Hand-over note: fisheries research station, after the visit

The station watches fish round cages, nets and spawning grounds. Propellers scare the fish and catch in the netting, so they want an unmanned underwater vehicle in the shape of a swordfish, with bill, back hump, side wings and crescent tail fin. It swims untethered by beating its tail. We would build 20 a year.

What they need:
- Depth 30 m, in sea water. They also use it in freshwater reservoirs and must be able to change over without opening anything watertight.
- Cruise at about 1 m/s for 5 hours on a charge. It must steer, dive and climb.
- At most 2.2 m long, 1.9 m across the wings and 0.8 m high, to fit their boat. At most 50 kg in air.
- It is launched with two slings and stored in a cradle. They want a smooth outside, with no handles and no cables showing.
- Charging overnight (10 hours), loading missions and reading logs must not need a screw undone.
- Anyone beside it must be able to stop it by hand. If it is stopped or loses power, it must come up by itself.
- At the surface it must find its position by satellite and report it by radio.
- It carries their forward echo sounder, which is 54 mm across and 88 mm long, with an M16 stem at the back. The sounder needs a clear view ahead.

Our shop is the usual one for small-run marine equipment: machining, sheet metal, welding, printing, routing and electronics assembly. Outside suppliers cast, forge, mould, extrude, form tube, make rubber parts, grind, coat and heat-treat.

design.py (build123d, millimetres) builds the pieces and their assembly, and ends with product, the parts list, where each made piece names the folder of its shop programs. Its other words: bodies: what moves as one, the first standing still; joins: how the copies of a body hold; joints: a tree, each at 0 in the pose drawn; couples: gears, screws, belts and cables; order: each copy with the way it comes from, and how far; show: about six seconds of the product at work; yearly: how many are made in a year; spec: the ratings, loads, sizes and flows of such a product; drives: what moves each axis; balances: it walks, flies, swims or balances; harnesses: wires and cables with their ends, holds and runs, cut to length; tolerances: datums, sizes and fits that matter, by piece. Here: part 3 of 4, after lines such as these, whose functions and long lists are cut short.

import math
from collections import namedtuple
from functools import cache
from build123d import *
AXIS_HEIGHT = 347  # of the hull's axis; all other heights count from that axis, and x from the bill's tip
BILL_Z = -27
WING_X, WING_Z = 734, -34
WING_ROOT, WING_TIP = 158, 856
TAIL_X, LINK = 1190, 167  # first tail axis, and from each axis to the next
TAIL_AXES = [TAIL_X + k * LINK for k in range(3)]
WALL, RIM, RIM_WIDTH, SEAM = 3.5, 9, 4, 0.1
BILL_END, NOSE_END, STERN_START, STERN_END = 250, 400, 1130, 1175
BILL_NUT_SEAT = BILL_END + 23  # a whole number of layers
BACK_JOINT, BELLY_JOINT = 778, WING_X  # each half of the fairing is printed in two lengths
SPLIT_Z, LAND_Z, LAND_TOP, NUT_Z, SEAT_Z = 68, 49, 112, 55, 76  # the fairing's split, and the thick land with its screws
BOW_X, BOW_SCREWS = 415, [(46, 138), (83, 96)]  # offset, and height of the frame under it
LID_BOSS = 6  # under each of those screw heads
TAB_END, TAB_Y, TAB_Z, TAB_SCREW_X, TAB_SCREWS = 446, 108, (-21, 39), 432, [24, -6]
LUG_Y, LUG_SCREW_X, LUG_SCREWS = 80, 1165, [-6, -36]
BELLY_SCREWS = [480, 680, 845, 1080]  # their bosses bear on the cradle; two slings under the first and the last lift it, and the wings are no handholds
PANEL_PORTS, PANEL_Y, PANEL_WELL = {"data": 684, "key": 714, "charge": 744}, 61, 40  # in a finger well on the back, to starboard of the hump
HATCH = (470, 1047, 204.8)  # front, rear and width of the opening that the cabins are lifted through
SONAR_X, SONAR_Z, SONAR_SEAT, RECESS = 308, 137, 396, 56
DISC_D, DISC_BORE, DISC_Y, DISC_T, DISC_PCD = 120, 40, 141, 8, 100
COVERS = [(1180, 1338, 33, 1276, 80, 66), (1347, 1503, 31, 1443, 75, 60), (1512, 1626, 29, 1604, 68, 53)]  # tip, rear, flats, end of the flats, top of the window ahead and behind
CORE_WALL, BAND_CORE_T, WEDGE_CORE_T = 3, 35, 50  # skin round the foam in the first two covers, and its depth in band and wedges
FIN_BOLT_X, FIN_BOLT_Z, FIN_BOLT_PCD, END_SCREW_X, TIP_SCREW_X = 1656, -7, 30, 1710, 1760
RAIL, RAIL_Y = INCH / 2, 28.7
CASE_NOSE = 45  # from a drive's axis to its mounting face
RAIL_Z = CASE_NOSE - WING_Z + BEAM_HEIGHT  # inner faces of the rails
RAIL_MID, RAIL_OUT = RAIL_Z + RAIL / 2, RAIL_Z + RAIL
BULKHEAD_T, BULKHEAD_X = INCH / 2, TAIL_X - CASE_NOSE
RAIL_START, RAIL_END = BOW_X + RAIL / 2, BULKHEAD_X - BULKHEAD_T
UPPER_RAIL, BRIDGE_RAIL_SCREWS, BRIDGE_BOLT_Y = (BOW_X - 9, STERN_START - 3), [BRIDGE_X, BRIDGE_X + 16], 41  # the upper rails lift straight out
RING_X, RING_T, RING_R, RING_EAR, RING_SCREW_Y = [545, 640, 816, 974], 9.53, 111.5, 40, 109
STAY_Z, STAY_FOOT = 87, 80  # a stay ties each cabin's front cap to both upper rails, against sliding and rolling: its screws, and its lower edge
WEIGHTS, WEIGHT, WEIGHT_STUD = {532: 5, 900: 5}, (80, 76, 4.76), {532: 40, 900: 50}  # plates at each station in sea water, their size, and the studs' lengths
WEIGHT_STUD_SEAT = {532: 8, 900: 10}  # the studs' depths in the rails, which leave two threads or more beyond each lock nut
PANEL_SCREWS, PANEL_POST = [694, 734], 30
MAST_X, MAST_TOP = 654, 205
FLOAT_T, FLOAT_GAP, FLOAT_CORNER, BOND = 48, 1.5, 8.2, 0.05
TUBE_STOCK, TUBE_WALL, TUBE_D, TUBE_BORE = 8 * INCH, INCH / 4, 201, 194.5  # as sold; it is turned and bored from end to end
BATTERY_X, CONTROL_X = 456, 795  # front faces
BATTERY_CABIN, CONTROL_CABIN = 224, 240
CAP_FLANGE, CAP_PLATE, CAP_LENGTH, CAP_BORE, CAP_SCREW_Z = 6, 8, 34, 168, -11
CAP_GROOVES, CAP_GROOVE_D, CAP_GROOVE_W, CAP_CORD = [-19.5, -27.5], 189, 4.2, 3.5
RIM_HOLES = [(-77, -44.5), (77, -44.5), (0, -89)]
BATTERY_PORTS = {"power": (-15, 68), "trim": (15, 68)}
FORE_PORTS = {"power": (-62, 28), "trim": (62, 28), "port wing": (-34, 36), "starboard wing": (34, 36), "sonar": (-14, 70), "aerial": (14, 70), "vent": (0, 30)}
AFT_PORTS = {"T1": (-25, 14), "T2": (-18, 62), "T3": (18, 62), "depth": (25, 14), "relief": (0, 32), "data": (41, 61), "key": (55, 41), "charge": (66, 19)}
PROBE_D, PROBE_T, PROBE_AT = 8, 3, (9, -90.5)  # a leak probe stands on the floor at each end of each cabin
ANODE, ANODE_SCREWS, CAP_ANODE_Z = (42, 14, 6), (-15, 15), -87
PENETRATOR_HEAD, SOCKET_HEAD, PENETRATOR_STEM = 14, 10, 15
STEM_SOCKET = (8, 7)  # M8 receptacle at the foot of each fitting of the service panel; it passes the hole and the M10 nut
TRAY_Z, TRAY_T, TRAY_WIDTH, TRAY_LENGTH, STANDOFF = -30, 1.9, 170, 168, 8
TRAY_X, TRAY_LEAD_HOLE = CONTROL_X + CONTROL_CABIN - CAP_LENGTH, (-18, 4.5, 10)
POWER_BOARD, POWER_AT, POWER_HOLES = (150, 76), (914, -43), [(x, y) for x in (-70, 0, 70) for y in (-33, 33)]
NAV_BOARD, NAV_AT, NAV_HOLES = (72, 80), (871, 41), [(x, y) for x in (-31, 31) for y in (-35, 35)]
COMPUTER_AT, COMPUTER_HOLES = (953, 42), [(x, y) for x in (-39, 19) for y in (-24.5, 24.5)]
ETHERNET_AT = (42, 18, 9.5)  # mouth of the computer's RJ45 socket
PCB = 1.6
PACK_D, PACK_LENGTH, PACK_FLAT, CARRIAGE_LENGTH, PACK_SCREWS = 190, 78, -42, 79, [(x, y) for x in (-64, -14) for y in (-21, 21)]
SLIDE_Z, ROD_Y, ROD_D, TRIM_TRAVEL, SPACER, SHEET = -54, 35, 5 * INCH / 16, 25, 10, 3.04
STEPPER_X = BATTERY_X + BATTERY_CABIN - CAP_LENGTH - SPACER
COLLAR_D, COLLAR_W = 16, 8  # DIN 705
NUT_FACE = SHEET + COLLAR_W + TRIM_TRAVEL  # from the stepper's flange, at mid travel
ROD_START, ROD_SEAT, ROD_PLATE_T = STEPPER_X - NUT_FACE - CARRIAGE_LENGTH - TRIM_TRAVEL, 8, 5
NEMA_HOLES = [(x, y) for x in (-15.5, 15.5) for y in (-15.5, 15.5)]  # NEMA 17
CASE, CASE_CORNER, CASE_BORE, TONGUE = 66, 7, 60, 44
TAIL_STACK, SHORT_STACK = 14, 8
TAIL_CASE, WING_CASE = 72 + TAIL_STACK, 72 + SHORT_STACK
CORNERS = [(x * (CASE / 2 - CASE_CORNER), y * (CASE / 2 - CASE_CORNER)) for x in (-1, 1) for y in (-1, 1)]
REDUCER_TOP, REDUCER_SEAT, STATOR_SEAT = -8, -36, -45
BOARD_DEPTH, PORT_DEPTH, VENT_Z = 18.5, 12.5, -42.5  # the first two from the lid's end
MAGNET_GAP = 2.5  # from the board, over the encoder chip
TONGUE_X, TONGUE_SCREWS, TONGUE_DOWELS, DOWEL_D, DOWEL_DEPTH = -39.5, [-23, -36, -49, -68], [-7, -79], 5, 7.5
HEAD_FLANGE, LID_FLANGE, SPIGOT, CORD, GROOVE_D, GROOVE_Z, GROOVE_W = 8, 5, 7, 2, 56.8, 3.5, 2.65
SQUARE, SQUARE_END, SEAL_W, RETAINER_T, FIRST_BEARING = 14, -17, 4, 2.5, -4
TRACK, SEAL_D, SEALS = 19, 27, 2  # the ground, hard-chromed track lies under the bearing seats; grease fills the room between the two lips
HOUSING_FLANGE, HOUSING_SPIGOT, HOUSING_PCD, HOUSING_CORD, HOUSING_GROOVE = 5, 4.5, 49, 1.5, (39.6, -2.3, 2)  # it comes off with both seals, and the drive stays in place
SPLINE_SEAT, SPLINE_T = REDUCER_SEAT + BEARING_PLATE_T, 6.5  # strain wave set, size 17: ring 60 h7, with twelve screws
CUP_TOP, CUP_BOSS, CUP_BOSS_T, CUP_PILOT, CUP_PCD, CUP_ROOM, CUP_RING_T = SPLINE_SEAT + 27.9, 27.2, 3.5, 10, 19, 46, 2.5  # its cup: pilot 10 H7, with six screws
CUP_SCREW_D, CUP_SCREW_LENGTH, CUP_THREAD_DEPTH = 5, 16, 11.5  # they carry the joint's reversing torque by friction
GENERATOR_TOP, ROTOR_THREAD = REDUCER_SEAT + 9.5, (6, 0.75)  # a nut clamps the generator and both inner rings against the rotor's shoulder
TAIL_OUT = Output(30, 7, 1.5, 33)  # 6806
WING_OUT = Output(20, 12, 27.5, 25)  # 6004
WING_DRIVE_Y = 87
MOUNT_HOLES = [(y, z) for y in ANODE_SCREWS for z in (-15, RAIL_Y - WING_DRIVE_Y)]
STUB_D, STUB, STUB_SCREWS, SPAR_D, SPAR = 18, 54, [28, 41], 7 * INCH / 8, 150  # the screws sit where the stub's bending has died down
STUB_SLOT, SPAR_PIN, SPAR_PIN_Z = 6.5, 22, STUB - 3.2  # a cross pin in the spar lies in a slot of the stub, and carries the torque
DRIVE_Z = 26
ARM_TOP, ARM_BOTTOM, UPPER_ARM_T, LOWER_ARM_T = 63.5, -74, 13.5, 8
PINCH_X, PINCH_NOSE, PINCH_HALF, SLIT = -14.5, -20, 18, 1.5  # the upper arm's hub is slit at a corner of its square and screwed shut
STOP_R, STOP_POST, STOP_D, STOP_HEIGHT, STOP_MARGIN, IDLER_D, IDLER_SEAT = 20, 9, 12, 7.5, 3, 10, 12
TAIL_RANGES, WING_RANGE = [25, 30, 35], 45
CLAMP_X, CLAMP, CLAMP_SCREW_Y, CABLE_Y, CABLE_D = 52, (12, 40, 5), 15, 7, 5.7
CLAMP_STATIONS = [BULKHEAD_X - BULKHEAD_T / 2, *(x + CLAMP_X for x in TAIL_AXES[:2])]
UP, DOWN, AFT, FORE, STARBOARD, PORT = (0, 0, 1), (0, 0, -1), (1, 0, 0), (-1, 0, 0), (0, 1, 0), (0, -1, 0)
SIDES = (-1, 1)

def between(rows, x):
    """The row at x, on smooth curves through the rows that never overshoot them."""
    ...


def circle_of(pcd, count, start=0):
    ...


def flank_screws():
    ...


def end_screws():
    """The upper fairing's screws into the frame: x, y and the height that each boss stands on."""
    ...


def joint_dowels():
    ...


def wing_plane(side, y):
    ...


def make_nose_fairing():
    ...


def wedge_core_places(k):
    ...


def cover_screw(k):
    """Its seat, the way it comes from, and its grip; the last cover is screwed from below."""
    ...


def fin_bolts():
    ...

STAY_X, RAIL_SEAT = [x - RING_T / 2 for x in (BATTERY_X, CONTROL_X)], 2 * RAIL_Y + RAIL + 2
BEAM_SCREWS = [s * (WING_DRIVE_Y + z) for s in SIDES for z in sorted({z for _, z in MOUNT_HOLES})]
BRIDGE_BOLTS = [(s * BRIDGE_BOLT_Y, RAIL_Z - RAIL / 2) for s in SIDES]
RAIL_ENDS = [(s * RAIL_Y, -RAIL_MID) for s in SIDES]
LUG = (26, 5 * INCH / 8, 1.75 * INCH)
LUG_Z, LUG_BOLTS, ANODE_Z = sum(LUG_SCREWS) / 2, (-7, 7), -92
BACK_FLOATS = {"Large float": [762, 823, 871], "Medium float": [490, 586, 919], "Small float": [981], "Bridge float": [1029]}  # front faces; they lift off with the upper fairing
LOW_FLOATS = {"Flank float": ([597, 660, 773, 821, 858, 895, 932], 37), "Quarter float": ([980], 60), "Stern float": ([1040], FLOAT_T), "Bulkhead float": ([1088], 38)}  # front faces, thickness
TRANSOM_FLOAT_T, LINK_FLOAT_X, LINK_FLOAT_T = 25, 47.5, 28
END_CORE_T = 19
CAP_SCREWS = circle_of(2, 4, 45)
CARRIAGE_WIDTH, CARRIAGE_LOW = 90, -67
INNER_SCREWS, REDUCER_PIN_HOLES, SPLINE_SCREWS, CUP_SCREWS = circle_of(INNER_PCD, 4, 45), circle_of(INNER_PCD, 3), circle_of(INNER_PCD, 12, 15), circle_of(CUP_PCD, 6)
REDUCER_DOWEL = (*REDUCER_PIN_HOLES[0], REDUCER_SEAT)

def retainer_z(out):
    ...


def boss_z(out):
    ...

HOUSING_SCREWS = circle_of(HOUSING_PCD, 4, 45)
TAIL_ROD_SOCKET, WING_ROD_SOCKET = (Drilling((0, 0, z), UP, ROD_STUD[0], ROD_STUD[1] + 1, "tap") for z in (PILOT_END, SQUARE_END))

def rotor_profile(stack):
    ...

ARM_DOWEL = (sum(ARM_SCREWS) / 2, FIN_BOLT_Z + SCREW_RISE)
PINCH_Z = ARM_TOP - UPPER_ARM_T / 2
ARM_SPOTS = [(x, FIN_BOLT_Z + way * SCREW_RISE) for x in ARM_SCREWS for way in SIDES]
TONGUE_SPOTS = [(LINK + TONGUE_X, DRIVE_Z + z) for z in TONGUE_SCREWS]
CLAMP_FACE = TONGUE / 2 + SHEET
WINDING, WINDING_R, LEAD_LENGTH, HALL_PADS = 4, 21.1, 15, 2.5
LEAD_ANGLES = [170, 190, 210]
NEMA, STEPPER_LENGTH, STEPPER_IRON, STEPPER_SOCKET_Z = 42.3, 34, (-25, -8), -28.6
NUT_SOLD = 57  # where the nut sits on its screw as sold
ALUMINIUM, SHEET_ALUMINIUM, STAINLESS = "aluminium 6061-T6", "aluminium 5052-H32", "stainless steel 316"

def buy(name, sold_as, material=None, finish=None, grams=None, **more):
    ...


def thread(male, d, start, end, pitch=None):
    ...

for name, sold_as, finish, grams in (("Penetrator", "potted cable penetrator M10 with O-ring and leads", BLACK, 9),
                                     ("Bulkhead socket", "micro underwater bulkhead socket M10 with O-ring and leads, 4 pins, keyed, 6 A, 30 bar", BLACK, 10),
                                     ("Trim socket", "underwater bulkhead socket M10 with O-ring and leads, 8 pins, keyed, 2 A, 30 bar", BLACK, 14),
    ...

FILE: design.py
for name, sold_as in (*((f"Lock nut M{d}", f"ISO10511 M{d}") for d in (4, 5, 8)), ("Nut M5", "ISO4032 M5"), ("Nut M6", "ISO4032 M6"), ("Thin nut M10", "ISO4035 M10"), ("Thin nut M16", "ISO4035 M16x1.5"),
                      ("Washer M8", "ISO7089 M8"), ("Bill rod", "ROD M8x42"), ("Dowel", "ISO2338 4x12"),
                      ("Link dowel", "ISO2338 5x10"), ("Spar pin", f"ISO2338 5x{SPAR_PIN}"), *((f"Stud M5x{length}", f"ROD M5x{length}") for length in WEIGHT_STUD.values())):
    buy(name, sold_as, STAINLESS, "blackened steel" if name[-2:] in ("M4", "M5", "M6") else "stainless steel")
buy("Reducer dowel", "diamond locating pin 3 x 10, shank m6, head g6, hardened", "stainless steel 420", "stainless steel", 0.5)
buy("Insert M4", "INSERT M4x5")
buy("Insert M5", "INSERT M5x8")
buy("Standoff M3", "hexagon standoff M3 x 8, female-female, 5.5 across flats, brass", "brass", "brass", 1.3, threads=[thread(False, 3, (0, 0, 0), (0, 0, STANDOFF))])
buy("Standoff M2.5", "hexagon standoff M2.5 x 8, female-female, 5 across flats, brass", "brass", "brass", 1.1, threads=[thread(False, 2.5, (0, 0, 0), (0, 0, STANDOFF))])
buy("Spacer", "aluminium spacer 4.3 x 8 x 10", ALUMINIUM, "aluminium", 1)
buy("Panel post", f"aluminium spacer 5.3 x 12 x {PANEL_POST}", ALUMINIUM, "anodised aluminium", 7)
# The frame, each cabin and each drive in the tail has its own anode. Threads and the seats under screw heads are left bare, so that the screws bond each group to it
buy("Bar anode", "zinc bar anode 42 x 14 x 6, two holes 5.5 at 30", "zinc", "zinc", 23)
buy("Anode", "zinc disc anode 36 x 10, hole 6.6", "zinc", "zinc", 70)
buy("Echo sounder", "forward echo sounder, 200 kHz, 5 V 0.5 W, serial, stem M16", "polyurethane", "#a5302a plastic", 190, threads=[thread(True, 16, (0, 0, 0), (0, 0, -14), 1.5)])
buy("Aerial", "potted satellite receiver and 433 MHz radio, 5 V 0.6 W, serial", "polyurethane", "white plastic", 35, threads=[thread(True, 5, (0, 0, 0), (0, 0, -7))])
buy("Leak probe", f"self-adhesive leak probe {PROBE_D} x {PROBE_T}", "plastic", "blue plastic", 1)
buy("Computer", "single-board computer 85 x 56, 5 V 5 W", "FR4", "green", 46)
buy("Battery pack", "lithium-ion battery pack 7S6P of 21700 cells, 25.2 V 30 Ah, 15 A, with fuse, protection board, thermistor on a PH socket, keyed XT60 socket and tapped base", "plastic", "#2a5db0 plastic", 3500,
    threads=[thread(False, 4, (x, y, PACK_FLAT), (x, y, PACK_FLAT + 7)) for x, y in PACK_SCREWS])
STEPPER = "lead screw stepper motor 17 x 34, Tr8 x 2, 100 long"
buy("Trim motor stator", STEPPER, "laminated steel", "black paint", 160)
buy("Trim motor caps", STEPPER, "die-cast aluminium", "aluminium", 54, threads=[thread(False, 3, (x, y, 0), (x, y, -4.5)) for x, y in NEMA_HOLES])
buy("Trim screw", STEPPER, "stainless steel 304", "stainless steel", 35, threads=[thread(True, 8, (0, 0, 3), (0, 0, 100), 2)])
buy("Trim nut", STEPPER, "brass", "brass", 14, threads=[thread(False, 8, (0, 0, NUT_SOLD - 13.5), (0, 0, NUT_SOLD + 1.5), 2)])
buy("Stop collar", "set collar, bore 8, 16 x 8, tapped M4", STAINLESS, "stainless steel", 9, threads=[thread(False, 4, (COLLAR_D / 2, 0, COLLAR_W / 2), (4, 0, COLLAR_W / 2))])
buy("Set screw M4x5", "ISO4026 M4x5", STAINLESS, "stainless steel")

# ---- Where each copy sits, and the order in which it goes in

HULL = Pos(0, 0, AXIS_HEIGHT)
PLACES, BODIES, JOINS = {}, {"hull": []}, []
SCREW_NAMES = {"ISO4762": "Cap screw", "ISO7380": "Button screw", "ISO10642": "Countersunk screw"}
CAP, BUTTON, SUNK = SCREW_NAMES


def facing(at, z, x=None):
    return Plane(origin=at, x_dir=x, z_dir=z).location


class Bench:
    """The steps of one sub-assembly; places and ways are in its own frame."""

    def __init__(self, name, frame=HULL, body="hull"):
        self.name, self.frame, self.body, self.steps = name, frame, body, []

    def point(self, *at):
        return [round(v, 3) for v in (self.frame * Pos(*at)).position]

    def way(self, way):
        return [round(v, 5) for v in (self.frame * Pos(*way)).position - self.frame.position]

    def copy(self, piece, place=Location(), body=None):
        PLACES.setdefault(piece, []).append(self.frame * place)
        name = f"{piece}-{len(PLACES[piece])}"
        BODIES.setdefault(body or self.body, []).append(name)
        return name

    def step(self, names, way=None, travel=40):
        self.steps.append({"put": names, **({"from": self.way(way), "travel": travel} if way else {})})
        return names

    def put(self, piece, place=Location(), way=None, travel=40, body=None):
        return self.step([self.copy(piece, place, body)], way, travel)[0]

    def put_all(self, piece, places, way=None, travel=40, body=None):
        return self.step([self.copy(piece, place, body) for place in places], way, travel)

    def screws(self, standard, d, length, seats, way, body=None):
        """Black A4 stainless screws, that come from that way. All have a nylon locking patch, wet threads are sealed with jointing paste, and those that bear on plastics are set to 0.5 N m."""
        name = f"{SCREW_NAMES[standard]} M{d}x{length}"
        buy(name, f"{standard} M{d}x{length}", STAINLESS, "blackened steel")
        return self.put_all(name, [facing(at, way) for at in seats], way, length + 4, body)

    def gear_screws(self, d, length, seats, way, body=None):
        """Class 12.9 cap screws with thread locker, for the dry inside of a drive."""
        name = f"Gear screw M{d}x{length}"
        buy(name, f"{CAP} M{d}x{length}", "alloy steel, class 12.9", "blackened steel")
        return self.put_all(name, [facing(at, way) for at in seats], way, length + 4, body)

    def bearing(self, size, z, way, travel, turning):
        return self.step([self.copy(f"Bearing {size} inner ring", Pos(0, 0, z), turning), self.copy(f"Bearing {size} outer ring", Pos(0, 0, z))], way, travel)

    def aside(self, name, place=Location(), body=None):
        return Bench(name, self.frame * place, body or self.body)

    def fit(self, other, way, travel):
        self.steps.append({"group": other.name, "steps": other.steps})
        self.step(["@" + other.name], way, travel)


def join(how, first, *others):
    JOINS.extend([first, other, how] for other in others)


MOTOR_SEAT = facing((0, 0, STATOR_SEAT), DOWN, AFT) * Rot(0, 0, 270 - LEAD_ANGLES[1])

def sealed_drive(name, frame, on, moves, kind, stack):
    is_tail, rotor = kind == "Tail", f"{name} rotor"
    out, length, size = (TAIL_OUT, TAIL_CASE, "6806") if is_tail else (WING_OUT, WING_CASE, "6004")
    motor, motor_seat = "Long" if stack == TAIL_STACK else "Short", MOTOR_SEAT
    drive = Bench(f"{name} drive", frame, on)
    drive.stack, drive.length = stack, length
    drive.case = drive.put(f"{kind} drive case")
    for z in (10, 5):  # a push fit, H7 and h6, and shut in at both sides
        drive.bearing("688", REDUCER_SEAT - z, UP, 50, rotor)
    drive.stator, _, drive.leads = drive.step([drive.copy(f"{motor} motor {part}", motor_seat) for part in ("stack", "windings", "leads")], DOWN, 50)
    spindle = drive.aside(f"{name} spindle", body=rotor)
    rotor_shaft, drive.rotor = spindle.put(f"{motor} rotor shaft"), spindle.put(f"{motor} motor rotor", motor_seat, UP, 45)
    join("press", rotor_shaft, spindle.put("Rod bush", Pos(0, 0, rotor_profile(stack)[-1][1]), DOWN, 10))
    drive.fit(spindle, DOWN, 70)
    if is_tail:
        drive.put("Rotor bearing plate", Pos(0, 0, REDUCER_SEAT), UP)
        drive.put("Circular spline", way=UP)
        drive.gear_screws(3, 14, [(x, y, SPLINE_SEAT + SPLINE_T) for x, y in SPLINE_SCREWS], UP)
        drive.fast = drive.put("Wave generator", way=UP, body=rotor)
        drive.put("Generator nut", Pos(0, 0, GENERATOR_TOP), UP, body=rotor)  # 1 N m, with thread locker; the flat carries the torque
    else:
        join("press", drive.case, drive.put("Reducer dowel", Pos(REDUCER_DOWEL), UP, 45))  # its lands face along the pitch circle; m6 in H7, drawn at the nominal size
        _, drive.slow, drive.fast = drive.step([drive.copy(f"Wing reducer {part}", body=body) for part, body in (("ring", on), ("carrier", moves), ("sun", rotor))], UP)
        drive.screws(CAP, 3, 30, [(x, y, REDUCER_TOP - 3) for x, y in INNER_SCREWS], UP)
        join("glue", drive.fast, rotor_shaft)  # retaining compound; the flat carries the torque

    shaft = drive.aside(f"{name} shaft")
    drive.shaft = shaft.put(f"{kind} shaft", body=moves)
    join("press", drive.shaft, shaft.bearing(size, FIRST_BEARING, DOWN, 45, moves)[0])
    shaft.put(f"{kind} bearing spacer", Pos(0, 0, FIRST_BEARING + out.width), UP, 125)
    join("press", drive.shaft, shaft.bearing(size, retainer_z(out) - out.width, UP, 95, moves)[0])
    seals = drive.aside(f"{name} seals", Pos(0, 0, boss_z(out)))
    join("press", seals.put("Seal housing"), *(seals.put("Shaft seal", Pos(0, 0, k * SEAL_W - HOUSING_SPIGOT), DOWN, 15) for k in reversed(range(SEALS))))
    seals.put("Housing O-ring", Pos(0, 0, HOUSING_GROOVE[1]), DOWN, 10)
    head = drive.aside(f"{name} head")
    head.put(f"{kind} drive head")
    head.fit(shaft, UP, 80)
    head.put("Seal retainer", Pos(0, 0, retainer_z(out)), UP, 85)
    head.fit(seals, UP, 85)
    head.screws(SUNK, 3, 12, [(x, y, boss_z(out) + HOUSING_FLANGE) for x, y in HOUSING_SCREWS], UP)
    head.put("Drive O-ring", Pos(0, 0, -GROOVE_Z), DOWN, 20)
    if is_tail:  # the cup is bolted on at the bench, clocked to 0.03, and eased over the generator while the rotor is turned
        drive.slow = head.put("Flexspline", way=DOWN, travel=10, body=moves)
        head.put("Cup clamp ring", Pos(0, 0, CUP_TOP - CUP_BOSS_T - CUP_RING_T), DOWN, 30, moves)
        head.gear_screws(CUP_SCREW_D, CUP_SCREW_LENGTH, [(x, y, CUP_TOP - CUP_BOSS_T - CUP_RING_T) for x, y in CUP_SCREWS], DOWN, moves)  # tightened crosswise to 10 N m, on degreased faces
    drive.fit(head, UP, 45)
    drive.screws(CAP, 4, 16, [(x, y, HEAD_FLANGE) for x, y in CORNERS], UP)

    board_z, pointer = BOARD_DEPTH - length, drive.aside(f"{name} encoder rod", body=moves)
    join("glue", pointer.put(f"{kind} encoder rod", Pos((TAIL_ROD_SOCKET if is_tail else WING_ROD_SOCKET).at)), pointer.put("Encoder magnet", Pos(0, 0, board_z + MAGNET_GAP), DOWN, 10))
    drive.fit(pointer, DOWN, 85)
    drive.board = drive.put("Driver board", facing((0, 0, board_z), DOWN, AFT), DOWN, 25)
    drive.screws(CAP, 2, 5, [(x, y, board_z - PCB) for x, y in INNER_SCREWS], DOWN)
    drive.penetrator = drive.put("Penetrator", facing((-CASE_NOSE, 0, PORT_DEPTH - length), FORE), FORE, 20)  # its leads come in over the board
    drive.wired = drive.put("Vent plug", facing((-CASE_NOSE, 0, VENT_Z), FORE), FORE, 10)
    lid = drive.aside(f"{name} lid", Pos(0, 0, -length))
    cover = lid.put(f"{kind} drive lid")
    lid.put("Drive O-ring", Pos(0, 0, GROOVE_Z), UP, 10)
    if is_tail:
        join("press", cover, lid.put("Idler pin", Pos(0, 0, -LID_FLANGE), DOWN, 15))
        join("glue", cover, lid.put("Stop sleeve", Pos(STOP_R, 0, -LID_FLANGE - 7), DOWN, 10))
    drive.fit(lid, DOWN, 15)
    drive.screws(SUNK, 4, 12, [(x, y, -length - LID_FLANGE) for x, y in CORNERS], DOWN)
    join("glue", drive.stator, drive.case)
    join("glue", drive.rotor, rotor_shaft)
    return drive


def closed_cap(name, piece, x, way, ports, fittings):
    """An end cap with its O-rings and a fitting in each port; way: 1 if it faces aft."""
    cap, outward, inward = Bench(name), (way, 0, 0), (-way, 0, 0)
    place = facing((x, 0, 0), outward, (0, way, 0))
    cap.plate, cap.x, cap.sign, cap.ports = cap.put(piece, place), x, way, ports
    for z in CAP_GROOVES:
        cap.put("Cabin O-ring", place * Pos(0, 0, z), inward, 20)
    cap.fittings = {port: cap.copy(fittings.get(port, "Penetrator"), facing((x, *at), outward)) for port, at in ports.items()}
    cap.step(list(cap.fittings.values()), outward, 20)
    cap.put_all("Thin nut M10", [facing((x - way * CAP_PLATE, *at), inward) for at in ports.values()], inward, 30)
    return cap


def bar_anode(bench, x, z):
    """On a face that looks forward."""
    bench.put("Bar anode", facing((x, 0, z), FORE, STARBOARD), FORE, 10)
    bench.screws(CAP, 5, 16, [(x - ANODE[2], y, z) for y in ANODE_SCREWS], FORE)


def leak_probe(bench, on, x, way):
    probe = bench.put("Leak probe", facing((x, *PROBE_AT), way), way, 10)
    join("glue", probe, on)
    return probe, (x + way[0] * PROBE_T, *PROBE_AT), way


def close_cabin(cabin, front, tube):
    cabin.tube = cabin.put(tube, Plane.YZ.offset(front.x + CAP_FLANGE).location, FORE, cabin.x - front.x)
    bar_anode(front, front.x, CAP_ANODE_Z)
    front.put("Cabin stay", Plane.YZ.offset(front.x - RING_T).location, FORE, 10)
    front.screws(CAP, 5, 20, [(front.x - RING_T, y, STAY_Z) for y in ANODE_SCREWS], FORE)
    cabin.fit(front, FORE, 45)
    for y, z in CAP_SCREWS:
        cabin.screws(BUTTON, 4, 10, [(x, y * TUBE_D / 2, z * TUBE_D / 2) for x in (front.x - CAP_SCREW_Z, cabin.x + CAP_SCREW_Z)], (0, y, z))


LINKS, WINGS = ["hull", "first link", "second link", "third link"], {-1: "port wing", 1: "starboard wing"}
TAIL_DRIVES = [sealed_drive(f"T{k + 1}", HULL * Pos(x, 0, DRIVE_Z), LINKS[k], LINKS[k + 1], "Tail", TAIL_STACK if k < 2 else SHORT_STACK) for k, x in enumerate(TAIL_AXES)]
WING_DRIVES = {s: sealed_drive(name, HULL * facing((WING_X, s * WING_DRIVE_Y, WING_Z), (0, s, 0), DOWN), "hull", name, "Wing", SHORT_STACK) for s, name in WINGS.items()}

# Battery cabin
battery = closed_cap("battery cabin", "Battery cap", BATTERY_X + BATTERY_CABIN, 1, BATTERY_PORTS, {"power": "Power socket", "trim": "Trim socket"})
stepper, carriage_x = facing((STEPPER_X, 0, SLIDE_Z), FORE, STARBOARD), STEPPER_X - NUT_FACE
trim, sledge = Bench("trim drive"), Bench("sledge", body="battery")
trim.step([trim.copy("Trim motor caps", stepper), trim.copy("Trim motor stator", stepper), trim.copy("Trim screw", stepper, "trim screw")])
trim.put("Motor plate", Plane.YZ.offset(STEPPER_X - SHEET).location, FORE, 110)
trim.screws(CAP, 3, 6, [(STEPPER_X - SHEET, y, SLIDE_Z + z) for y, z in NEMA_HOLES], FORE)
sledge.put("Battery carriage", Pos(carriage_x, 0, 0))
sledge.put("Trim nut", stepper * Pos(0, 0, NUT_FACE + NUT_SOLD - 3.5) * Rot(180, 0, 45), AFT, 15)
sledge.screws(CAP, 3, 12, [(carriage_x + 3.5, y, SLIDE_Z + z) for y, z in circle_of(16, 4, 45)], AFT)
sledge.put("Battery pack", Pos(carriage_x, 0, 0), UP, 20)
sledge.screws(CAP, 4, 30, [(carriage_x + x, y, CARRIAGE_LOW) for x, y in PACK_SCREWS], DOWN)
trim.put_all("Guide rod", [facing((ROD_START, s * ROD_Y, SLIDE_Z), AFT) for s in SIDES], FORE, 60)
# Collars lock each rod to the motor plate. The stepper finds its zero by stalling against them; the screw locks itself
for x, way, travel in ((STEPPER_X, AFT, 50), (STEPPER_X - SHEET, FORE, 150)):
    trim.put_all("Stop collar", [facing((x, s * ROD_Y, SLIDE_Z), way, DOWN) for s in SIDES], way, travel)
    trim.put_all("Set screw M4x5", [facing((x + way[0] * COLLAR_W / 2, s * ROD_Y, SLIDE_Z - ROD_D / 2 - 5), DOWN) for s in SIDES], DOWN, 10)
battery.put_all("Spacer", [facing((STEPPER_X, y, z), AFT) for y, z in RIM_HOLES[:2]], FORE, 10)
battery.fit(trim, FORE, 40)
battery.screws(CAP, 4, 20, [(STEPPER_X - SHEET, y, z) for y, z in RIM_HOLES[:2]], FORE)
battery.fit(sledge, FORE, 160)
rod_plate = battery.put("Rod plate", Plane.YZ.offset(ROD_START - ROD_PLATE_T).location, FORE, 10)
battery.probes = [leak_probe(battery, rod_plate, ROD_START, AFT), leak_probe(battery, battery.plate, battery.x - CAP_LENGTH, FORE)]
battery.wired = battery.screws(CAP, 4, 12, [(ROD_START - ROD_PLATE_T, s * ROD_Y, SLIDE_Z) for s in SIDES], FORE)[0]
close_cabin(battery, closed_cap("battery front cap", "Battery cap", BATTERY_X, -1, BATTERY_PORTS, {"power": "Cabin vent plug", "trim": "Relief valve"}), "Battery tube")

# Control cabin
control = closed_cap("control cabin", "Aft control cap", CONTROL_X + CONTROL_CABIN, 1, AFT_PORTS, dict.fromkeys(AFT_PORTS, "Bulkhead socket") | {"depth": "Depth sensor", "relief": "Relief valve"})
control_front = closed_cap("control front cap", "Fore control cap", CONTROL_X, -1, FORE_PORTS, dict.fromkeys([*WINGS.values(), "sonar", "aerial"], "Bulkhead socket") | {"vent": "Cabin vent plug"})
rack = Bench("electronics")
tray = rack.put("Electronics tray", Pos(TRAY_X, 0, 0))
control.probes = [leak_probe(control_front, control_front.plate, CONTROL_X + CAP_LENGTH, AFT), leak_probe(rack, tray, TRAY_X - TRAY_T, FORE)]
for piece, at, holes, d in (("Power board", POWER_AT, POWER_HOLES, 3), ("Navigation board", NAV_AT, NAV_HOLES, 3), ("Computer", COMPUTER_AT, COMPUTER_HOLES, 2.5)):
    spots = [(at[0] + x, at[1] + y) for x, y in holes]
    rack.put_all(f"Standoff M{d}", [Pos(x, y, TRAY_Z) for x, y in spots], UP, 10)
    rack.screws(CAP, d, 5, [(x, y, TRAY_Z - TRAY_T) for x, y in spots], DOWN)
    rack.put(piece, Pos(*at, TRAY_Z + STANDOFF), UP, 30)
    rack.screws(CAP, d, 5, [(x, y, TRAY_Z + STANDOFF + PCB) for x, y in spots], UP)
control.fit(rack, FORE, 20)
control.wired = control.screws(CAP, 4, 10, [(TRAY_X - TRAY_T, y, z) for y, z in RIM_HOLES], FORE)[0]
close_cabin(control, control_front, "Pressure tube")

# Frame
fish = Bench("fish")
lower_rails = fish.put_all("Lower rail", [Pos(0, s * RAIL_Y, -RAIL_MID) for s in SIDES])


def lined_rings(piece, across):
    """The four ring halves of one side, each with its liner."""
    liners = []
    for k, x in enumerate(RING_X, 1):
        ring = fish.aside(f"{piece.lower()} {k}", facing((x - RING_T / 2, 0, 0), AFT, across))
        half, liner = ring.put(piece), ring.put("Ring liner", way=PORT, travel=110)
        join("glue", half, liner)
        fish.fit(ring, UP, 130)
        liners.append(liner)
    return liners


saddles = lined_rings("Lower ring frame", PORT)
fish.screws(SUNK, 5, 20, [(x, s * RAIL_Y, -RAIL_OUT) for x in RING_X for s in SIDES], DOWN)
bay, beams = Bench("wing bay"), [WING_X + x for x in sorted({y for y, _ in MOUNT_HOLES})]
bay.put_all("Cross beam", [Pos(x, 0, -RAIL_Z) for x in beams])
for drive in WING_DRIVES.values():
    bay.fit(drive, UP, 110)
bay.screws(CAP, 5, 40, [(x, s * max(BEAM_SCREWS), -RAIL_Z) for x in beams for s in SIDES], DOWN)
fish.fit(bay, UP, 120)
fish.screws(SUNK, 5, 50, [(x, s * RAIL_Y, -RAIL_OUT) for x in beams for s in SIDES], DOWN)
fish.put("Bow frame", Plane.YZ.offset(RAIL_START - RAIL).location, FORE, 20)
fish.screws(CAP, 6, 25, [(RAIL_START - RAIL, y, z) for y, z in RAIL_ENDS], FORE)
stern = Bench("stern frame")
stern.put("Tail bulkhead", Plane.YZ.offset(RAIL_END).location)
stern.put_all("Stern lug", [Pos(BULKHEAD_X, s * (LUG_Y - LUG[1] / 2), LUG_Z) for s in SIDES], AFT, 10)
stern.screws(CAP, 5, 20, [(RAIL_END, s * (LUG_Y - LUG[1] / 2), LUG_Z + z) for s in SIDES for z in LUG_BOLTS], FORE)
stern.fit(TAIL_DRIVES[0], AFT, 30)
stern.screws(CAP, 5, 20, [(RAIL_END, y, DRIVE_Z + z) for y, z in MOUNT_HOLES], FORE)
stern.put("Stern bridge", Pos(0, 0, RAIL_Z - RAIL), FORE, 10)
stern.screws(CAP, 6, 25, [(BULKHEAD_X, y, z) for y, z in BRIDGE_BOLTS], AFT)
stern.put("Anode", facing((RAIL_END, 0, ANODE_Z), FORE), FORE, 10)
stern.screws(CAP, 6, 20, [(RAIL_END - 10, 0, ANODE_Z)], FORE)
fish.fit(stern, AFT, 30)
fish.screws(CAP, 6, 25, [(BULKHEAD_X, y, z) for y, z in RAIL_ENDS], AFT)
for s, lower_rail in zip(SIDES, lower_rails):
    for piece, (starts, thickness) in (LOW_FLOATS | {"Transom float": ([BULKHEAD_X + BOND], TRANSOM_FLOAT_T)}).items():
        for x in starts:
            foam = fish.put(piece, facing((x + thickness * (s < 0), 0, 0), (s, 0, 0), (0, s, 0)), (0, s, 0) if piece in LOW_FLOATS else AFT, 110)
            join("glue", foam, lower_rail if piece in LOW_FLOATS else "Tail bulkhead-1")

# Lower fairings and root discs
fish.put("Lower fairing aft", way=AFT, travel=500)
belly = Bench("belly")
belly.put("Lower fairing fore")
for s in SIDES:
    join("press", "Lower fairing fore-1", *belly.put_all("Insert M4", [facing((TAB_SCREW_X, s * TAB_Y, z), (0, s, 0)) for z in TAB_SCREWS], (0, s, 0), 20))  # knurled, and melted in
fish.fit(belly, FORE, 340)
fish.screws(CAP, 5, 16, [(x, s * RAIL_Y, -RAIL_OUT - 6) for x in BELLY_SCREWS for s in SIDES], DOWN)
for s in SIDES:
    root = fish.aside("root", wing_plane(s, DISC_Y).location)
    for k, (x, y) in enumerate(circle_of(DISC_PCD, 6)):
        nut = root.copy("Nut M5", Pos(x, y, -10.7) * Rot(0, 0, 60 * k))
        root.steps.append({"put": [nut], "path": [root.way((x * 0.34, y * 0.34, 0)), root.way((0, 0, 20))]})
    root.put("Root disc", way=UP, travel=80)
    root.screws(CAP, 5, 16, [(x, y, 2.5) for x, y in circle_of(DISC_PCD, 6)], UP)
    fish.steps += root.steps

# Cabins: they go in and out through the open back, and everything over them is screwed from above
fish.steps += [{"group": battery.name, "steps": battery.steps}, {"put": ["@" + battery.name], "path": [[HATCH[0] + 2 - BATTERY_X, 0, 0], [0, 0, 220]]}]
fish.fit(control, UP, 220)
straps = lined_rings("Upper ring frame", STARBOARD)
strapped = fish.screws(CAP, 5, 50, [(x, s * RING_SCREW_Y, RING_EAR) for x in RING_X for s in SIDES], UP)[0]
join("clamp", battery.tube, *saddles[:2], *straps[:2])
join("clamp", control.tube, *saddles[2:], *straps[2:])
upper_rails = fish.put_all("Upper rail", [Pos(0, s * RAIL_Y, RAIL_MID) for s in SIDES], UP, 40)
fish.screws(SUNK, 5, 20, [(x, s * RAIL_Y, RAIL_OUT) for x in RING_X + STAY_X for s in SIDES], UP)
fish.screws(SUNK, 5, 25, [(x, s * RAIL_Y, RAIL_OUT) for x in (BOW_X, *BRIDGE_RAIL_SCREWS) for s in SIDES], UP)
mast = fish.aside("mast", Pos(MAST_X, 0, 0))
join("press", mast.put("Aerial mast"), mast.put("Insert M5", Pos(0, 0, MAST_TOP), UP, 12))  # knurled, and melted in
mast.put("Aerial", Pos(0, 0, MAST_TOP), UP, 12)
fish.fit(mast, UP, 20)
fish.screws(CAP, 5, 16, [(MAST_X, s * RAIL_Y, RAIL_OUT + 6) for s in SIDES], UP)
panel = Bench("service panel", HULL * Pos(0, 0, RAIL_OUT + PANEL_POST))
panel.put("Service panel")
panel.fittings = {port: panel.put(piece, Pos(x, PANEL_Y, SHEET), UP, 20) for (port, x), piece in zip(PANEL_PORTS.items(), ("Data socket", "Key switch", "Charge socket"))}
panel.put_all("Thin nut M10", [facing((x, PANEL_Y, 0), DOWN) for x in PANEL_PORTS.values()], DOWN, 20)
fish.put_all("Panel post", [Pos(x, RAIL_Y, RAIL_OUT) for x in PANEL_SCREWS], UP, 10)
fish.fit(panel, UP, 40)
fish.screws(CAP, 5, 45, [(x, RAIL_Y, RAIL_OUT + PANEL_POST + SHEET) for x in PANEL_SCREWS], UP)

# Tail
RANKS = ("First", "Second", "Third")
for k, rank in enumerate(RANKS):
    link = fish.aside(LINKS[k + 1], Pos(TAIL_AXES[k], 0, 0), LINKS[k + 1])
    arm = link.put("Upper arm", way=UP, travel=UPPER_ARM_T + 1)
    link.screws(CAP, 5, 30, [(PINCH_X, PINCH_HALF, PINCH_Z)], STARBOARD)
    join("clamp", arm, TAIL_DRIVES[k].shaft)
    idler = link.aside(f"{LINKS[k + 1]} idler")
    low_arm = idler.put(f"{rank} lower arm")
    join("press", low_arm, idler.put("Idler bush", Pos(0, 0, ARM_BOTTOM + LOWER_ARM_T), UP, 10))
    link.fit(idler, DOWN, 10)
    for j in range(1 if k < 2 else 2):
        foam = link.put("Link float", Pos(0, 0, FIN_BOLT_Z) * Plane.YZ.offset(LINK_FLOAT_X + j * LINK_FLOAT_T).location, PORT, 50)
        join("glue", foam, low_arm)
        low_arm = foam
    for s in SIDES:
        if k < 2:
            link.put("Link cheek", Plane.XZ.offset(TONGUE / 2 if s < 0 else -CLAMP_FACE).location, (0, s, 0), 20)
        else:
            link.put("Fin clamp", facing((0, 0, FIN_BOLT_Z), (0, s, 0), AFT), (0, s, 0), 30)
        link.screws(BUTTON, 4, 10, [(x, s * CLAMP_FACE, z) for x, z in ARM_SPOTS], (0, s, 0))
        join("press", arm, link.put("Link dowel", facing((ARM_DOWEL[0], s * CLAMP_FACE, ARM_DOWEL[1]), (0, -s, 0)), (0, s, 0), 15))
    if k < 2:
        drive = TAIL_DRIVES[k + 1]
        bar_anode(drive, -CASE_NOSE, MOUNT_HOLES[0][1])
        link.fit(drive, AFT, 40)
        for s in SIDES:
            link.screws(BUTTON, 4, 10, [(x, s * CLAMP_FACE, z) for x, z in TONGUE_SPOTS], (0, s, 0))
            join("press", drive.case, *link.put_all("Link dowel", [facing((LINK + TONGUE_X, s * CLAMP_FACE, DRIVE_Z + z), (0, -s, 0)) for z in TONGUE_DOWELS], (0, s, 0), 15))
    fish.steps += link.steps
CLAMPS, _ = ([fish.put("Cable clamp", facing((x, 0, ARM_TOP + CLAMP[2]), way, AFT), UP, 60, body) for x, body in zip(CLAMP_STATIONS, LINKS)] for way in (DOWN, UP))
for x, body in zip(CLAMP_STATIONS, LINKS):
    fish.screws(SUNK, 3, 16, [(x, s * CLAMP_SCREW_Y, ARM_TOP + 2 * CLAMP[2]) for s in SIDES], UP, body)
fish.put("Stern fairing", way=AFT, travel=610)
for s in SIDES:
    fish.screws(CAP, 6, 16, [(LUG_SCREW_X, s * (LUG_Y + 6), z) for z in LUG_SCREWS], (0, s, 0))
for k, (rank, x, body) in enumerate(zip(RANKS, TAIL_AXES, LINKS[1:])):
    if k < 2:
        sleeve = fish.aside(f"{body} cover", body=body)
        join("glue", sleeve.put(f"{rank} tail cover"), *sleeve.put_all(f"{rank} wedge core", wedge_core_places(k), AFT, 90),
             sleeve.put(f"{rank} band core", Plane.YZ.offset(COVERS[k][1] - BAND_CORE_T).location, AFT))
        fish.fit(sleeve, AFT, TIP_SCREW_X - x)
    else:
        fish.put(f"{rank} tail cover", way=AFT, travel=TIP_SCREW_X - x, body=body)
    seat, way, grip = cover_screw(k)
    fish.screws(CAP, 5, grip + 8, [seat], way, body)
fish.body = LINKS[3]
fish.put("Caudal fin", way=AFT, travel=100)
fish.screws(CAP, 5, 60, [(x, -CLAMP_FACE, z) for x, z in fin_bolts()], PORT)
fish.put_all("Lock nut M5", [facing((x, CLAMP_FACE, z), STARBOARD) for x, z in fin_bolts()], STARBOARD, 15)
for s, piece in zip(SIDES, ("Port tail end", "Starboard tail end")):
    half = fish.aside(piece.lower())
    join("glue", half.put(piece), half.put("Tail end core", Plane.XZ.offset(-CLAMP_FACE if s > 0 else CLAMP_FACE - END_CORE_T).location, (0, -s, 0), 30))
    fish.fit(half, (0, s, 0), 50)
    fish.screws(CAP, 5, 16, [(END_SCREW_X, s * (CLAMP_FACE + 6), FIN_BOLT_Z)], (0, s, 0))
fish.put("Lock nut M4", facing((TIP_SCREW_X, 15, 0), STARBOARD, AFT), STARBOARD, 20)
fish.screws(CAP, 4, 40, [(TIP_SCREW_X, -15, 0)], PORT)
fish.body = "hull"

# Nose, wings and upper fairing
snout, sword = Bench("nose"), Bench("sword")
join("glue", sword.put("Bill", facing((0, 0, BILL_Z), AFT)), sword.put("Bill rod", facing((BILL_END + 36, 0, BILL_Z), AFT), AFT, 20))
snout.put("Nose fairing")
snout.fit(sword, FORE, 45)
snout.put("Washer M8", facing((BILL_NUT_SEAT, 0, BILL_Z), AFT), AFT, 130)
snout.put("Lock nut M8", facing((BILL_NUT_SEAT + 1.6, 0, BILL_Z), AFT), AFT, 130)
snout.put("Echo sounder", facing((SONAR_SEAT, 0, SONAR_Z), FORE, UP), FORE, 100)
snout.put("Thin nut M16", facing((NOSE_END - SEAM / 2, 0, SONAR_Z), AFT), AFT, 20)
fish.fit(snout, FORE, 60)
for s in SIDES:
    fish.screws(BUTTON, 4, 8, [(TAB_SCREW_X, s * (TAB_Y + 3), z) for z in TAB_SCREWS], (0, s, 0))
for s, name in WINGS.items():
    blade = fish.aside(f"{name} blade", Pos(WING_X, s * WING_ROOT, WING_Z), name)
    spar = blade.aside(f"{name} spar", facing((0, 0, 0), (0, s, 0), DOWN))
    tube = spar.put("Wing spar")
    join("press", tube, spar.put("Spar pin", facing((0, -SPAR_PIN / 2, SPAR_PIN_Z), STARBOARD), STARBOARD, 30))
    join("glue", blade.put(name.capitalize()), tube)
    blade.fit(spar, (0, -s, 0), SPAR + 5)
    fish.fit(blade, (0, s, 0), STUB + 10)
    fish.screws(BUTTON, 5, 12, [(WING_X, s * (WING_ROOT + y), WING_Z - SPAR_D / 2) for y in STUB_SCREWS], DOWN, name)
back = Bench("back")
back.put("Upper fairing fore")
dowels = back.put_all("Dowel", [facing((BACK_JOINT - 6, y, z), AFT) for y, z in joint_dowels()], AFT, 10)
join("glue", "Upper fairing fore-1", *dowels, back.put("Upper fairing aft", way=AFT, travel=15))
for piece, starts in BACK_FLOATS.items():
    for x in starts:
        join("glue", back.put(piece, Plane.YZ.offset(x).location, DOWN, 140), "Upper fairing fore-1" if x + FLOAT_T < BACK_JOINT else "Upper fairing aft-1")
fish.fit(back, UP, 190)
for s in SIDES:
    fish.put_all("Nut M6", [Pos(x, y, NUT_Z) * Rot(0, 0, 90) for x, y in flank_screws() if s * y > 0], (0, s, 0), 25)
fish.screws(CAP, 6, 25, [(x, y, SEAT_Z) for x, y in flank_screws()], UP)
fish.screws(CAP, 6, 16, [(x, y, z + LID_BOSS) for x, y, z in end_screws()], UP)

# Trim weights, from outside
for x, count in WEIGHTS.items():
    for s, lower_rail in zip(SIDES, lower_rails):
        join("glue", lower_rail, fish.put(f"Stud M5x{WEIGHT_STUD[x]}", Pos(x, s * RAIL_Y, WEIGHT_STUD_SEAT[x] - RAIL_OUT), DOWN, 60))  # set with thread locker
    for k in range(1, count + 1):
        fish.put("Trim weight", Pos(x, 0, -RAIL_OUT - k * WEIGHT[2]), DOWN, 60)
    fish.put_all("Lock nut M5", [facing((x, s * RAIL_Y, -RAIL_OUT - count * WEIGHT[2]), DOWN) for s in SIDES], DOWN, 40)

# ---- Wiring
# Rails    PACK  25.2 V from the battery pack, 15 A main fuse; the charge socket feeds it through a diode and a 5 A fuse
#          +24V  PACK behind the 16 A relay and a MOSFET in series, for the five drives. The contact closes without load; 20 ms later the MOSFET charges the rail's 705 uF at 3.5 A
#                The key on the back is the stop: its switch feeds the relay's coil and the MOSFET's drive, either of which cuts the rail, and the controller (RUN) can drop both
#                The controller reads the volts behind the contact and on the rail, and refuses to start if either switch has stuck
#          KEY   PACK behind a 2 A fuse and the key switch, for the navigation board and the trim motor
#          +5V   2 A, made on the navigation board, for computer, echo sounder and aerial; each board makes its own 3.3 V
# Drives   T1, T2, T3: power board J2, J3, J4 (5 A fuses), a robot cable each, driver board J1. Wings: J5, J6 (3 A fuses), likewise
#          In each drive the bridge (60 V, 12 A) feeds the phases at J2 to J4, the Hall sensors plug into J5, and the output's encoder is on the board. No brakes, no fans
#          Trim motor, 1.3 A a phase: A4988 at navigation board J2, through the trim cable
# Sensors  on the navigation board: echo sounder J3, aerial J4, depth J5, the control cabin's leak probes J6 and J8; the computer is at J7
#          The battery cabin's two leak probes and the pack's thermistor reach J9 through the trim cable. Each driver board has leak electrodes, and reports on the bus
# Data     100BASE-TX from the computer's RJ45 socket through the aft cap to the wet-mate socket beside the key: logs, missions, network boot, and a tether in the pool

HARNESSES = {}
BUS = [("+24V", "red"), ("GND", "black"), ("CANH", "white"), ("CANL", "blue")]
PACK_LEADS, KEY_LEADS, CHARGE_LEADS = [("GND", "black"), ("PACK", "red")], [("KEY_IN", "red"), ("KEY", "orange")], [("CHARGE", "red"), ("GND", "black")]
COILS = [("COIL_1B", "black"), ("COIL_1A", "green"), ("COIL_2A", "red"), ("COIL_2B", "blue")]
WATCH, LEAK_LEADS = [("+3V3", "white"), ("PACK_LEAK", "yellow"), ("PACK_TEMP", "grey"), ("GND", "brown")], [("+3V3", "red"), ("LEAK", "blue")]
ETHERNET = [("TX+", "yellow"), ("RX+", "white"), ("TX-", "orange"), ("RX-", "blue")]  # each pair on opposite pins
HALLS = [("+3V3", "red"), ("GND", "black"), ("HALL_U", "yellow"), ("HALL_V", "green"), ("HALL_W", "blue")]
DRIVE_AMPS = {"T1": 2.6, "T2": 2, "T3": 1.3, "port wing": 0.8, "starboard wing": 0.8}  # from the supply, over a beat
PHASE_AMPS = dict(zip(DRIVE_AMPS, (4.4, 4.4, 3.4, 1.4, 1.4)))
ALL_DRIVES = dict(zip(DRIVE_AMPS, [*TAIL_DRIVES, *WING_DRIVES.values()]))
POWER, NAVIGATION = "Power board-1", "Navigation board-1"


def serial(name):
    return [("+5V", "red"), ("GND", "black"), (f"{name}_TX", "white"), (f"{name}_RX", "green")]


def socket(board, number, **more):
    return {"board": board, "ref": f"J{number}", **more}


def wire_end(bench, copy, by, at, out, row=STARBOARD, **more):
    return {"on": copy, "by": by, "at": bench.point(*at), "out": bench.way(out), "row": bench.way(row), **more}


def dry_side(cap, port, pitch=2, rise=0):
    y, z = cap.ports[port]
    return wire_end(cap, cap.fittings[port], "lead", (cap.x - cap.sign * PENETRATOR_STEM, y, z + rise), (-cap.sign, 0, 0), pitch=pitch)


def probe_side(probe, at, way):
    return wire_end(fish, probe, "lead", at, way, pitch=1.5)


def taped(on, at, along):
    return {"by": "tape", "on": on, "at": fish.point(*at), "along": along}


def wet_side(cap, port):
    return wire_end(cap, cap.fittings[port], "mould", (cap.x + cap.sign * PENETRATOR_HEAD, *cap.ports[port]), (cap.sign, 0, 0))


def wet_plug(cap, port, exit=None, by="M8 4"):
    angled = {"exit": cap.way(tuple(Vector(exit).normalized()))} if exit else {}
    return wire_end(cap, cap.fittings[port], by, (cap.x + cap.sign * SOCKET_HEAD, *cap.ports[port]), (cap.sign, 0, 0), keyed="coloured sleeves", **angled)


def across(port):
    """From the battery cabin's port toward the control cabin's."""
    return 0, *(b - a for a, b in zip(BATTERY_PORTS[port], FORE_PORTS[port]))


def drive_side(drive):
    return wire_end(drive, drive.penetrator, "mould", (-CASE_NOSE - PENETRATOR_HEAD, 0, PORT_DEPTH - drive.length), FORE)


def harness(name, after, start, end, way, bench=fish, cover=None, **content):
    """way: free lengths, holds, and the points that the fitter leads it past."""
    run = ["a", *(bench.point(*item) if isinstance(item, tuple) else item for item in way), "b"]
    HARNESSES[name] = {"name": name, "after": after, "ends": {"a": start, "b": end}, "runs": [{"via": run, "cover": cover} if cover else run], **content}


def wires(cores, size, amps, loaded=2, pins=None):
    return [[net, f"a.{pins[k] if pins else k + 1}", f"b.{k + 1}", f"{size} {colour}", amps if k < loaded else 0.05] for k, (net, colour) in enumerate(cores)]


def cable(kind, d, cores, amps, loaded=2):
    return [{"kind": kind, "d": d, "from": "a", "to": "b", "cores": [[net, str(k + 1), str(k + 1), colour, amps if k < loaded else 0.05] for k, (net, colour) in enumerate(cores)]}]


# Inside each drive
for name, drive in ALL_DRIVES.items():
    motor, top, face = drive.aside("motor", MOTOR_SEAT), drive.stack + WINDING, BOARD_DEPTH - drive.length - PCB
    sunk, amps = STATOR_SEAT - top - face, DRIVE_AMPS[name]  # from the windings to the board's face
    inlet = wire_end(drive, drive.penetrator, "lead", (PENETRATOR_STEM - CASE_NOSE, 0, PORT_DEPTH - drive.length), AFT, pitch=1.3)
    harness(f"{name} inlet", drive.wired, inlet, socket(drive.board, 1, fitted_in_place=True), [34], drive, wires=wires([BUS[k] for k in (0, 0, 1, 1, 2, 3)], "AWG22 PTFE", amps / 2, 4))
    for k, (phase, colour, angle) in enumerate(zip("UVW", ("yellow", "green", "blue"), LEAD_ANGLES)):
        lead = wire_end(motor, drive.leads, "lead", (*circle_of(2 * WINDING_R, 1, angle)[0], top + LEAD_LENGTH), UP)
        harness(f"{name} phase {phase}", drive.wired, lead, socket(drive.board, k + 2, out=drive.way(DOWN)), [round(27 - sunk)], drive, wires=wires([(phase, colour)], "AWG22 PTFE", PHASE_AMPS[name]))
    pads = wire_end(motor, drive.leads, "lead", (WINDING_R, 0, top + HALL_PADS), UP, pitch=1.4)
    harness(f"{name} Hall sensors", drive.wired, pads, socket(drive.board, 5), [round(20 + sunk)], drive, wires=wires(HALLS, "AWG30 PTFE", 0.05, pins=[5, 4, 3, 2, 1]))

# Inside the battery cabin
harness("Pack leads", battery.wired, dry_side(battery, "power", pitch=3.5), wire_end(fish, "Battery pack-1", "XT60", (carriage_x, -55, -10), AFT, fitted_in_place=True), [135], wires=wires(PACK_LEADS, "AWG16 silicone", 8))
harness("Trim motor leads", battery.wired, wire_end(fish, "Trim motor caps-1", "JST PH 6", (STEPPER_X - STEPPER_SOCKET_Z, 0, SLIDE_Z + NEMA / 2), UP, fitted_in_place=True), dry_side(battery, "trim", rise=-2.7),
        [117, (650, 15, 30)], wires=wires(COILS, "AWG24", 1.3, 4, [1, 3, 4, 6]))
harness("Thermistor leads", battery.wired, dry_side(battery, "trim", 1.5, -0.9), wire_end(fish, "Battery pack-1", "JST PH 2", (carriage_x, 30, -10), AFT, fitted_in_place=True), [130],
        wires=wires(WATCH[2:], "AWG26 silicone", 0.05))
cap_floor = battery.x - CAP_PLATE - 1.2

harness("Fore pack probe", battery.wired, dry_side(battery, "trim", 1.5, 0.9), probe_side(*battery.probes[0]), [95, (655, 35, 55), "cap", 115, (655, 50, -58), "plate", 143],
        holds={"cap": taped(battery.plate, (cap_floor, 50, 0), DOWN), "plate": taped("Motor plate-1", (STEPPER_X - SHEET / 2, 20, -81.3), FORE)},
        wires=wires(WATCH[:2], "AWG26 silicone", 0.05))
harness("Aft pack probe", battery.wired, dry_side(battery, "trim", 1.5, 2.7), probe_side(*battery.probes[1]), [115, (655, 42, 60), "cap", 125, (655, 58, -52), (640, 40, -78)],
        holds={"cap": taped(battery.plate, (cap_floor, 62, -10), DOWN)}, wires=wires(WATCH[:2], "AWG26 silicone", 0.05))

# Inside the control cabin; the front cap's leads are plugged while it stands a hand's width off the tube
for number, (name, length) in enumerate(zip(DRIVE_AMPS, (90, 110, 120, 150, 170)), 2):
    cap = control if name in AFT_PORTS else control_front
    cores = [(f"{name.split()[0].upper()}_24V", "red"), *BUS[1:]]
    harness(f"{name} outlet", control.wired, dry_side(cap, name), socket(POWER, number, fitted_in_place=True, keyed="like outlets on one bus"), [length], wires=wires(cores, "AWG20 silicone", DRIVE_AMPS[name]))
for name, cap, port, board, number, length, cores in (
        ("Power inlet", control_front, "power", POWER, 1, 150, wires(PACK_LEADS, "AWG16 silicone", 8)),
        ("Key leads", control, "key", POWER, 7, 150, wires(KEY_LEADS, "AWG22 silicone", 0.9)),
        ("Charge leads", control, "charge", POWER, 8, 140, wires(CHARGE_LEADS, "AWG20 silicone", 4)),
        ("Trim outlet", control_front, "trim", NAVIGATION, 2, 150, wires(COILS, "AWG24 silicone", 1.3, 4)),
        ("Sounder inlet", control_front, "sonar", NAVIGATION, 3, 175, wires(serial("SONAR"), "AWG26 silicone", 0.1)),
        ("Aerial inlet", control_front, "aerial", NAVIGATION, 4, 175, wires(serial("RADIO"), "AWG26 silicone", 0.15)),
        ("Depth leads", control, "depth", NAVIGATION, 5, 140, wires([("+3V3", "red"), ("SCL", "green"), ("SDA", "white"), ("GND", "black")], "AWG28", 0.05))):
    harness(name, control.wired, dry_side(cap, port, pitch=8 / len(cores)), socket(board, number, fitted_in_place=True), [length], wires=cores)
harness("Pack watch inlet", control.wired, dry_side(control_front, "trim", 1.5, 2.5), socket(NAVIGATION, 9, fitted_in_place=True), [150], wires=wires(WATCH, "AWG26 silicone", 0.05))
harness("Fore leak leads", control.wired, probe_side(*control.probes[0]), socket(NAVIGATION, 8, keyed="like inputs"), [160], wires=wires(LEAK_LEADS, "AWG26 silicone", 0.05))
harness("Leak leads", control.wired, probe_side(*control.probes[1]), socket(NAVIGATION, 6, keyed="like inputs"), [95, (TRAY_X + TRAY_LEAD_HOLE[0], TRAY_LEAD_HOLE[1], TRAY_Z), "tape", 95, (910, 5, -3)],
        holds={"tape": taped(tray, (960, 4, TRAY_Z + 1.2), FORE)}, wires=wires(LEAK_LEADS, "AWG26 silicone", 0.05))
harness("Board link", control.wired, socket(POWER, 9, keyed="either way round"), socket(NAVIGATION, 1, keyed="either way round"), [70],
        wires=wires([("KEY", "orange"), *BUS[1:], ("RUN", "green"), BUS[1], ("CONTACT", "violet"), ("RAIL", "grey")], "AWG24 silicone", 0.9))
harness("Computer link", control.wired, wire_end(fish, "Computer-1", "Dupont 5", (COMPUTER_AT[0] - 28, COMPUTER_AT[1] + 24.5, TRAY_Z + STANDOFF + 4), UP, AFT), socket(NAVIGATION, 7), [65],
        wires=wires([("+5V", "red"), ("+5V", "red"), BUS[1], ("HOST_RX", "green"), ("HOST_TX", "white")], "AWG24 silicone", 1, 3))
jack = wire_end(fish, "Computer-1", "RJ45", tuple(Vector(*COMPUTER_AT, TRAY_Z + STANDOFF) + ETHERNET_AT), AFT, exit=UP, fitted_in_place=True)
# The data socket's leads are plugged into the computer as the tray is offered up to the cap
harness("Data leads", "Computer-1", jack, dry_side(control, "data") | {"after": control.wired}, [95], cover="twisted", wires=wires(ETHERNET, "AWG26", 0.05, pins=[1, 3, 2, 6]))


# In the water: polyurethane cables, plugged at one end or at both, so that each cabin, drive and sensor comes out uncut
def clamped(k, side):
    return {"by": CLAMPS[k], "at": fish.point(CLAMP_STATIONS[k], side * CABLE_Y, ARM_TOP + CLAMP[2]), "along": AFT}


def rail_tie(x, side=-1, face=-1, rise=0):
    """face: -1 for the rail's inner side, 1 for its outer."""
    return {"tie": upper_rails[side > 0], "at": fish.point(x, side * (RAIL_Y + face * (RAIL / 2 + 2.6)), RAIL_MID + rise), "along": FORE}


THIN_CABLE, TAIL_CABLE = ("4x0.25 cable", 4.8), ("4x0.5 robot cable", CABLE_D)
harness("Power cable", strapped, wet_plug(battery, "power", across("power"), "M12 power 2"), wet_side(control_front, "power"), [94], cables=cable("2x2.5 cable", 8.3, PACK_LEADS, 8))
harness("Trim cable", strapped, wet_plug(battery, "trim", across("trim"), "M12 8"), wet_side(control_front, "trim"), [94], cables=cable("8x0.25 cable", 6.3, COILS + WATCH, 1.3, 4))
for s, name in WINGS.items():
    harness(f"{name} cable", strapped, wet_plug(control_front, name, UP), drive_side(ALL_DRIVES[name]), [96, (750, s * 27, 72)], cables=cable(*THIN_CABLE, BUS, DRIVE_AMPS[name]))
for port, rise, ties, lengths, content in (("data", 1.4, (1010, 915, 803), (85, 96, 113, 130), cable("4x0.14 screened twisted-pair cable", 4.4, ETHERNET, 0.05)),
                                           ("key", -3.5, (1000, 905, 810), (105, 96, 96, 100), cable("2x0.5 cable", 4.8, KEY_LEADS, 0.9)),
                                           ("charge", 6.2, (990, 895, 830), (145, 96, 66, 90), cable("2x0.5 cable", 4.8, CHARGE_LEADS, 4))):
    foot = (PANEL_PORTS[port], PANEL_Y, SHEET - PENETRATOR_STEM - STEM_SOCKET[1])
    stem = wire_end(panel, panel.fittings[port], "M8 4", foot, DOWN, exit=(0.8, -0.6, 0), keyed="coloured sleeves")
    harness(f"{port} cable", "@service panel", wet_plug(control, port, UP), stem, [lengths[0], "aft", lengths[1], "middle", lengths[2], "fore", lengths[3]],
            holds={name: rail_tie(x, 1, 1, rise) for name, x in zip(("aft", "middle", "fore"), ties)}, cables=content)
harness("Aerial cable", "@mast", wet_plug(control_front, "aerial"), wire_end(fish, "Aerial-1", "lead", (MAST_X + 13, 0, MAST_TOP + 7), AFT), [74, "rail", 135],
        holds={"rail": rail_tie(709, 1)}, cables=cable(*THIN_CABLE, serial("RADIO"), 0.15))
harness("Sounder cable", "@nose", wet_plug(control_front, "sonar"), wire_end(fish, "Echo sounder-1", "lead", (SONAR_SEAT + 14, 0, SONAR_Z), AFT), [100, "aft", 91, "middle", 91, "fore", 92],
        holds={"aft": rail_tie(675), "middle": rail_tie(585), "fore": rail_tie(495)}, cables=cable(*THIN_CABLE, serial("SONAR"), 0.1))
# The tail's cables change sides over each joint, so that they cross its axis and keep their length
for name, after, sides, way in (("T1", strapped, (), [100]), ("T2", CLAMPS[-1], (-1, 1), [68, "c0", 108, "c1", 150]),
                                ("T3", CLAMPS[-1], (1, -1, 1), [68, "c0", 107, (TAIL_X, 0, 74), "c1", 173, "c2", 150])):
    harness(f"{name} cable", after, wet_plug(control, name), drive_side(ALL_DRIVES[name]), way, holds={f"c{k}": clamped(k, side) for k, side in enumerate(sides)},
            cables=cable(*TAIL_CABLE, BUS, DRIVE_AMPS[name]))

# ---- Motion

# The water that the tail moves sets the stroke: the whole range up to 0.33 Hz and for steering, CRUISE at 0.6 Hz, and T3 alone over 12 degrees each way at 1.5 Hz.
# From rest, with the hull held, CRUISE takes 20, 15 and 9 N m rms and 28, 21 and 13 at most; 55 N on the fin takes 34, 24 and 15
CRUISE, CRUISE_HZ, LAG = (7, 15, 28), 0.6, 55  # degrees each way, and of each joint's lag
AXES = [(f"T{k + 1}", drive, LINKS[k + 1], TAIL_RANGES[k], -80, *((24, 54, 112) if drive.stack == TAIL_STACK else (14, 40, 153))) for k, drive in enumerate(TAIL_DRIVES)]
AXES += [(name, WING_DRIVES[s], name, WING_RANGE, 216, 10, 15, 60) for s, name in WINGS.items()]
JOINTS = [{"name": "trim", "type": "slide", "on": "hull", "moves": "battery", "at": fish.point(carriage_x, 0, SLIDE_Z), "axis": AFT, "range": [-TRIM_TRAVEL, TRIM_TRAVEL]},
          {"name": "trim screw", "type": "hinge", "on": "hull", "moves": "trim screw", "at": fish.point(STEPPER_X, 0, SLIDE_Z), "axis": AFT}]
COUPLES = [{"follows": "trim screw", "drive": "trim", "ratio": -180, "between": ["Trim screw-1", "Trim nut-1"], "unit": True}]
DRIVES = [{"joint": "trim", "by": ["Trim motor stator-1", "Trim screw-1"], "rated": 100, "peak": 120, "speed": 10}]
# Ranges are the controller's; each tail joint's buffer meets the end of its slot about 4 degrees further on
for name, drive, moves, reach, ratio, rated, peak, speed in AXES:
    hinge = {"type": "hinge", "on": drive.body, "at": drive.point(0, 0, 0), "axis": STARBOARD if name in WINGS.values() else UP}
    JOINTS += [{"name": name, "moves": moves, "range": [-reach, reach], **hinge}, {"name": f"{name} rotor", "moves": f"{name} rotor", **hinge}]
    COUPLES.append({"follows": f"{name} rotor", "drive": name, "ratio": ratio, "between": [drive.fast, drive.slow], "unit": True})
    DRIVES.append({"joint": name, "by": [drive.stator, drive.rotor], "rated": rated, "peak": peak, "speed": speed, "brake": False})


def stroke(k):
    port, starboard, trim, helm = between([(0, 0, 0, 0, 0), (8, -30, -30, -12, 0), (17, 0, 0, -TRIM_TRAVEL, 0), (23, 30, 30, -21, 0), (32, -20, 25, -10, 14), (40, 0, 0, 0, 0)], k)[1:]
    swell = min(1, k / 3, (40 - k) / 3)
    beat = {f"T{j + 1}": round(helm * (j < 2) + swell * reach * math.sin(math.radians(45 * k - LAG * j)), 1) for j, reach in enumerate(CRUISE)}
    return {"move": {**beat, "port wing": round(port, 1), "starboard wing": round(starboard, 1), "trim": round(trim, 1)}, "seconds": round(1 / (8 * CRUISE_HZ), 2), "steady": True}


def copies(name, piece):
    return [place * piece for place in PLACES[name]]


if __name__ == "__main__":
    assembly = Compound(children=[
        *copies("Nose fairing", make_nose_fairing()),  # Nose fairing
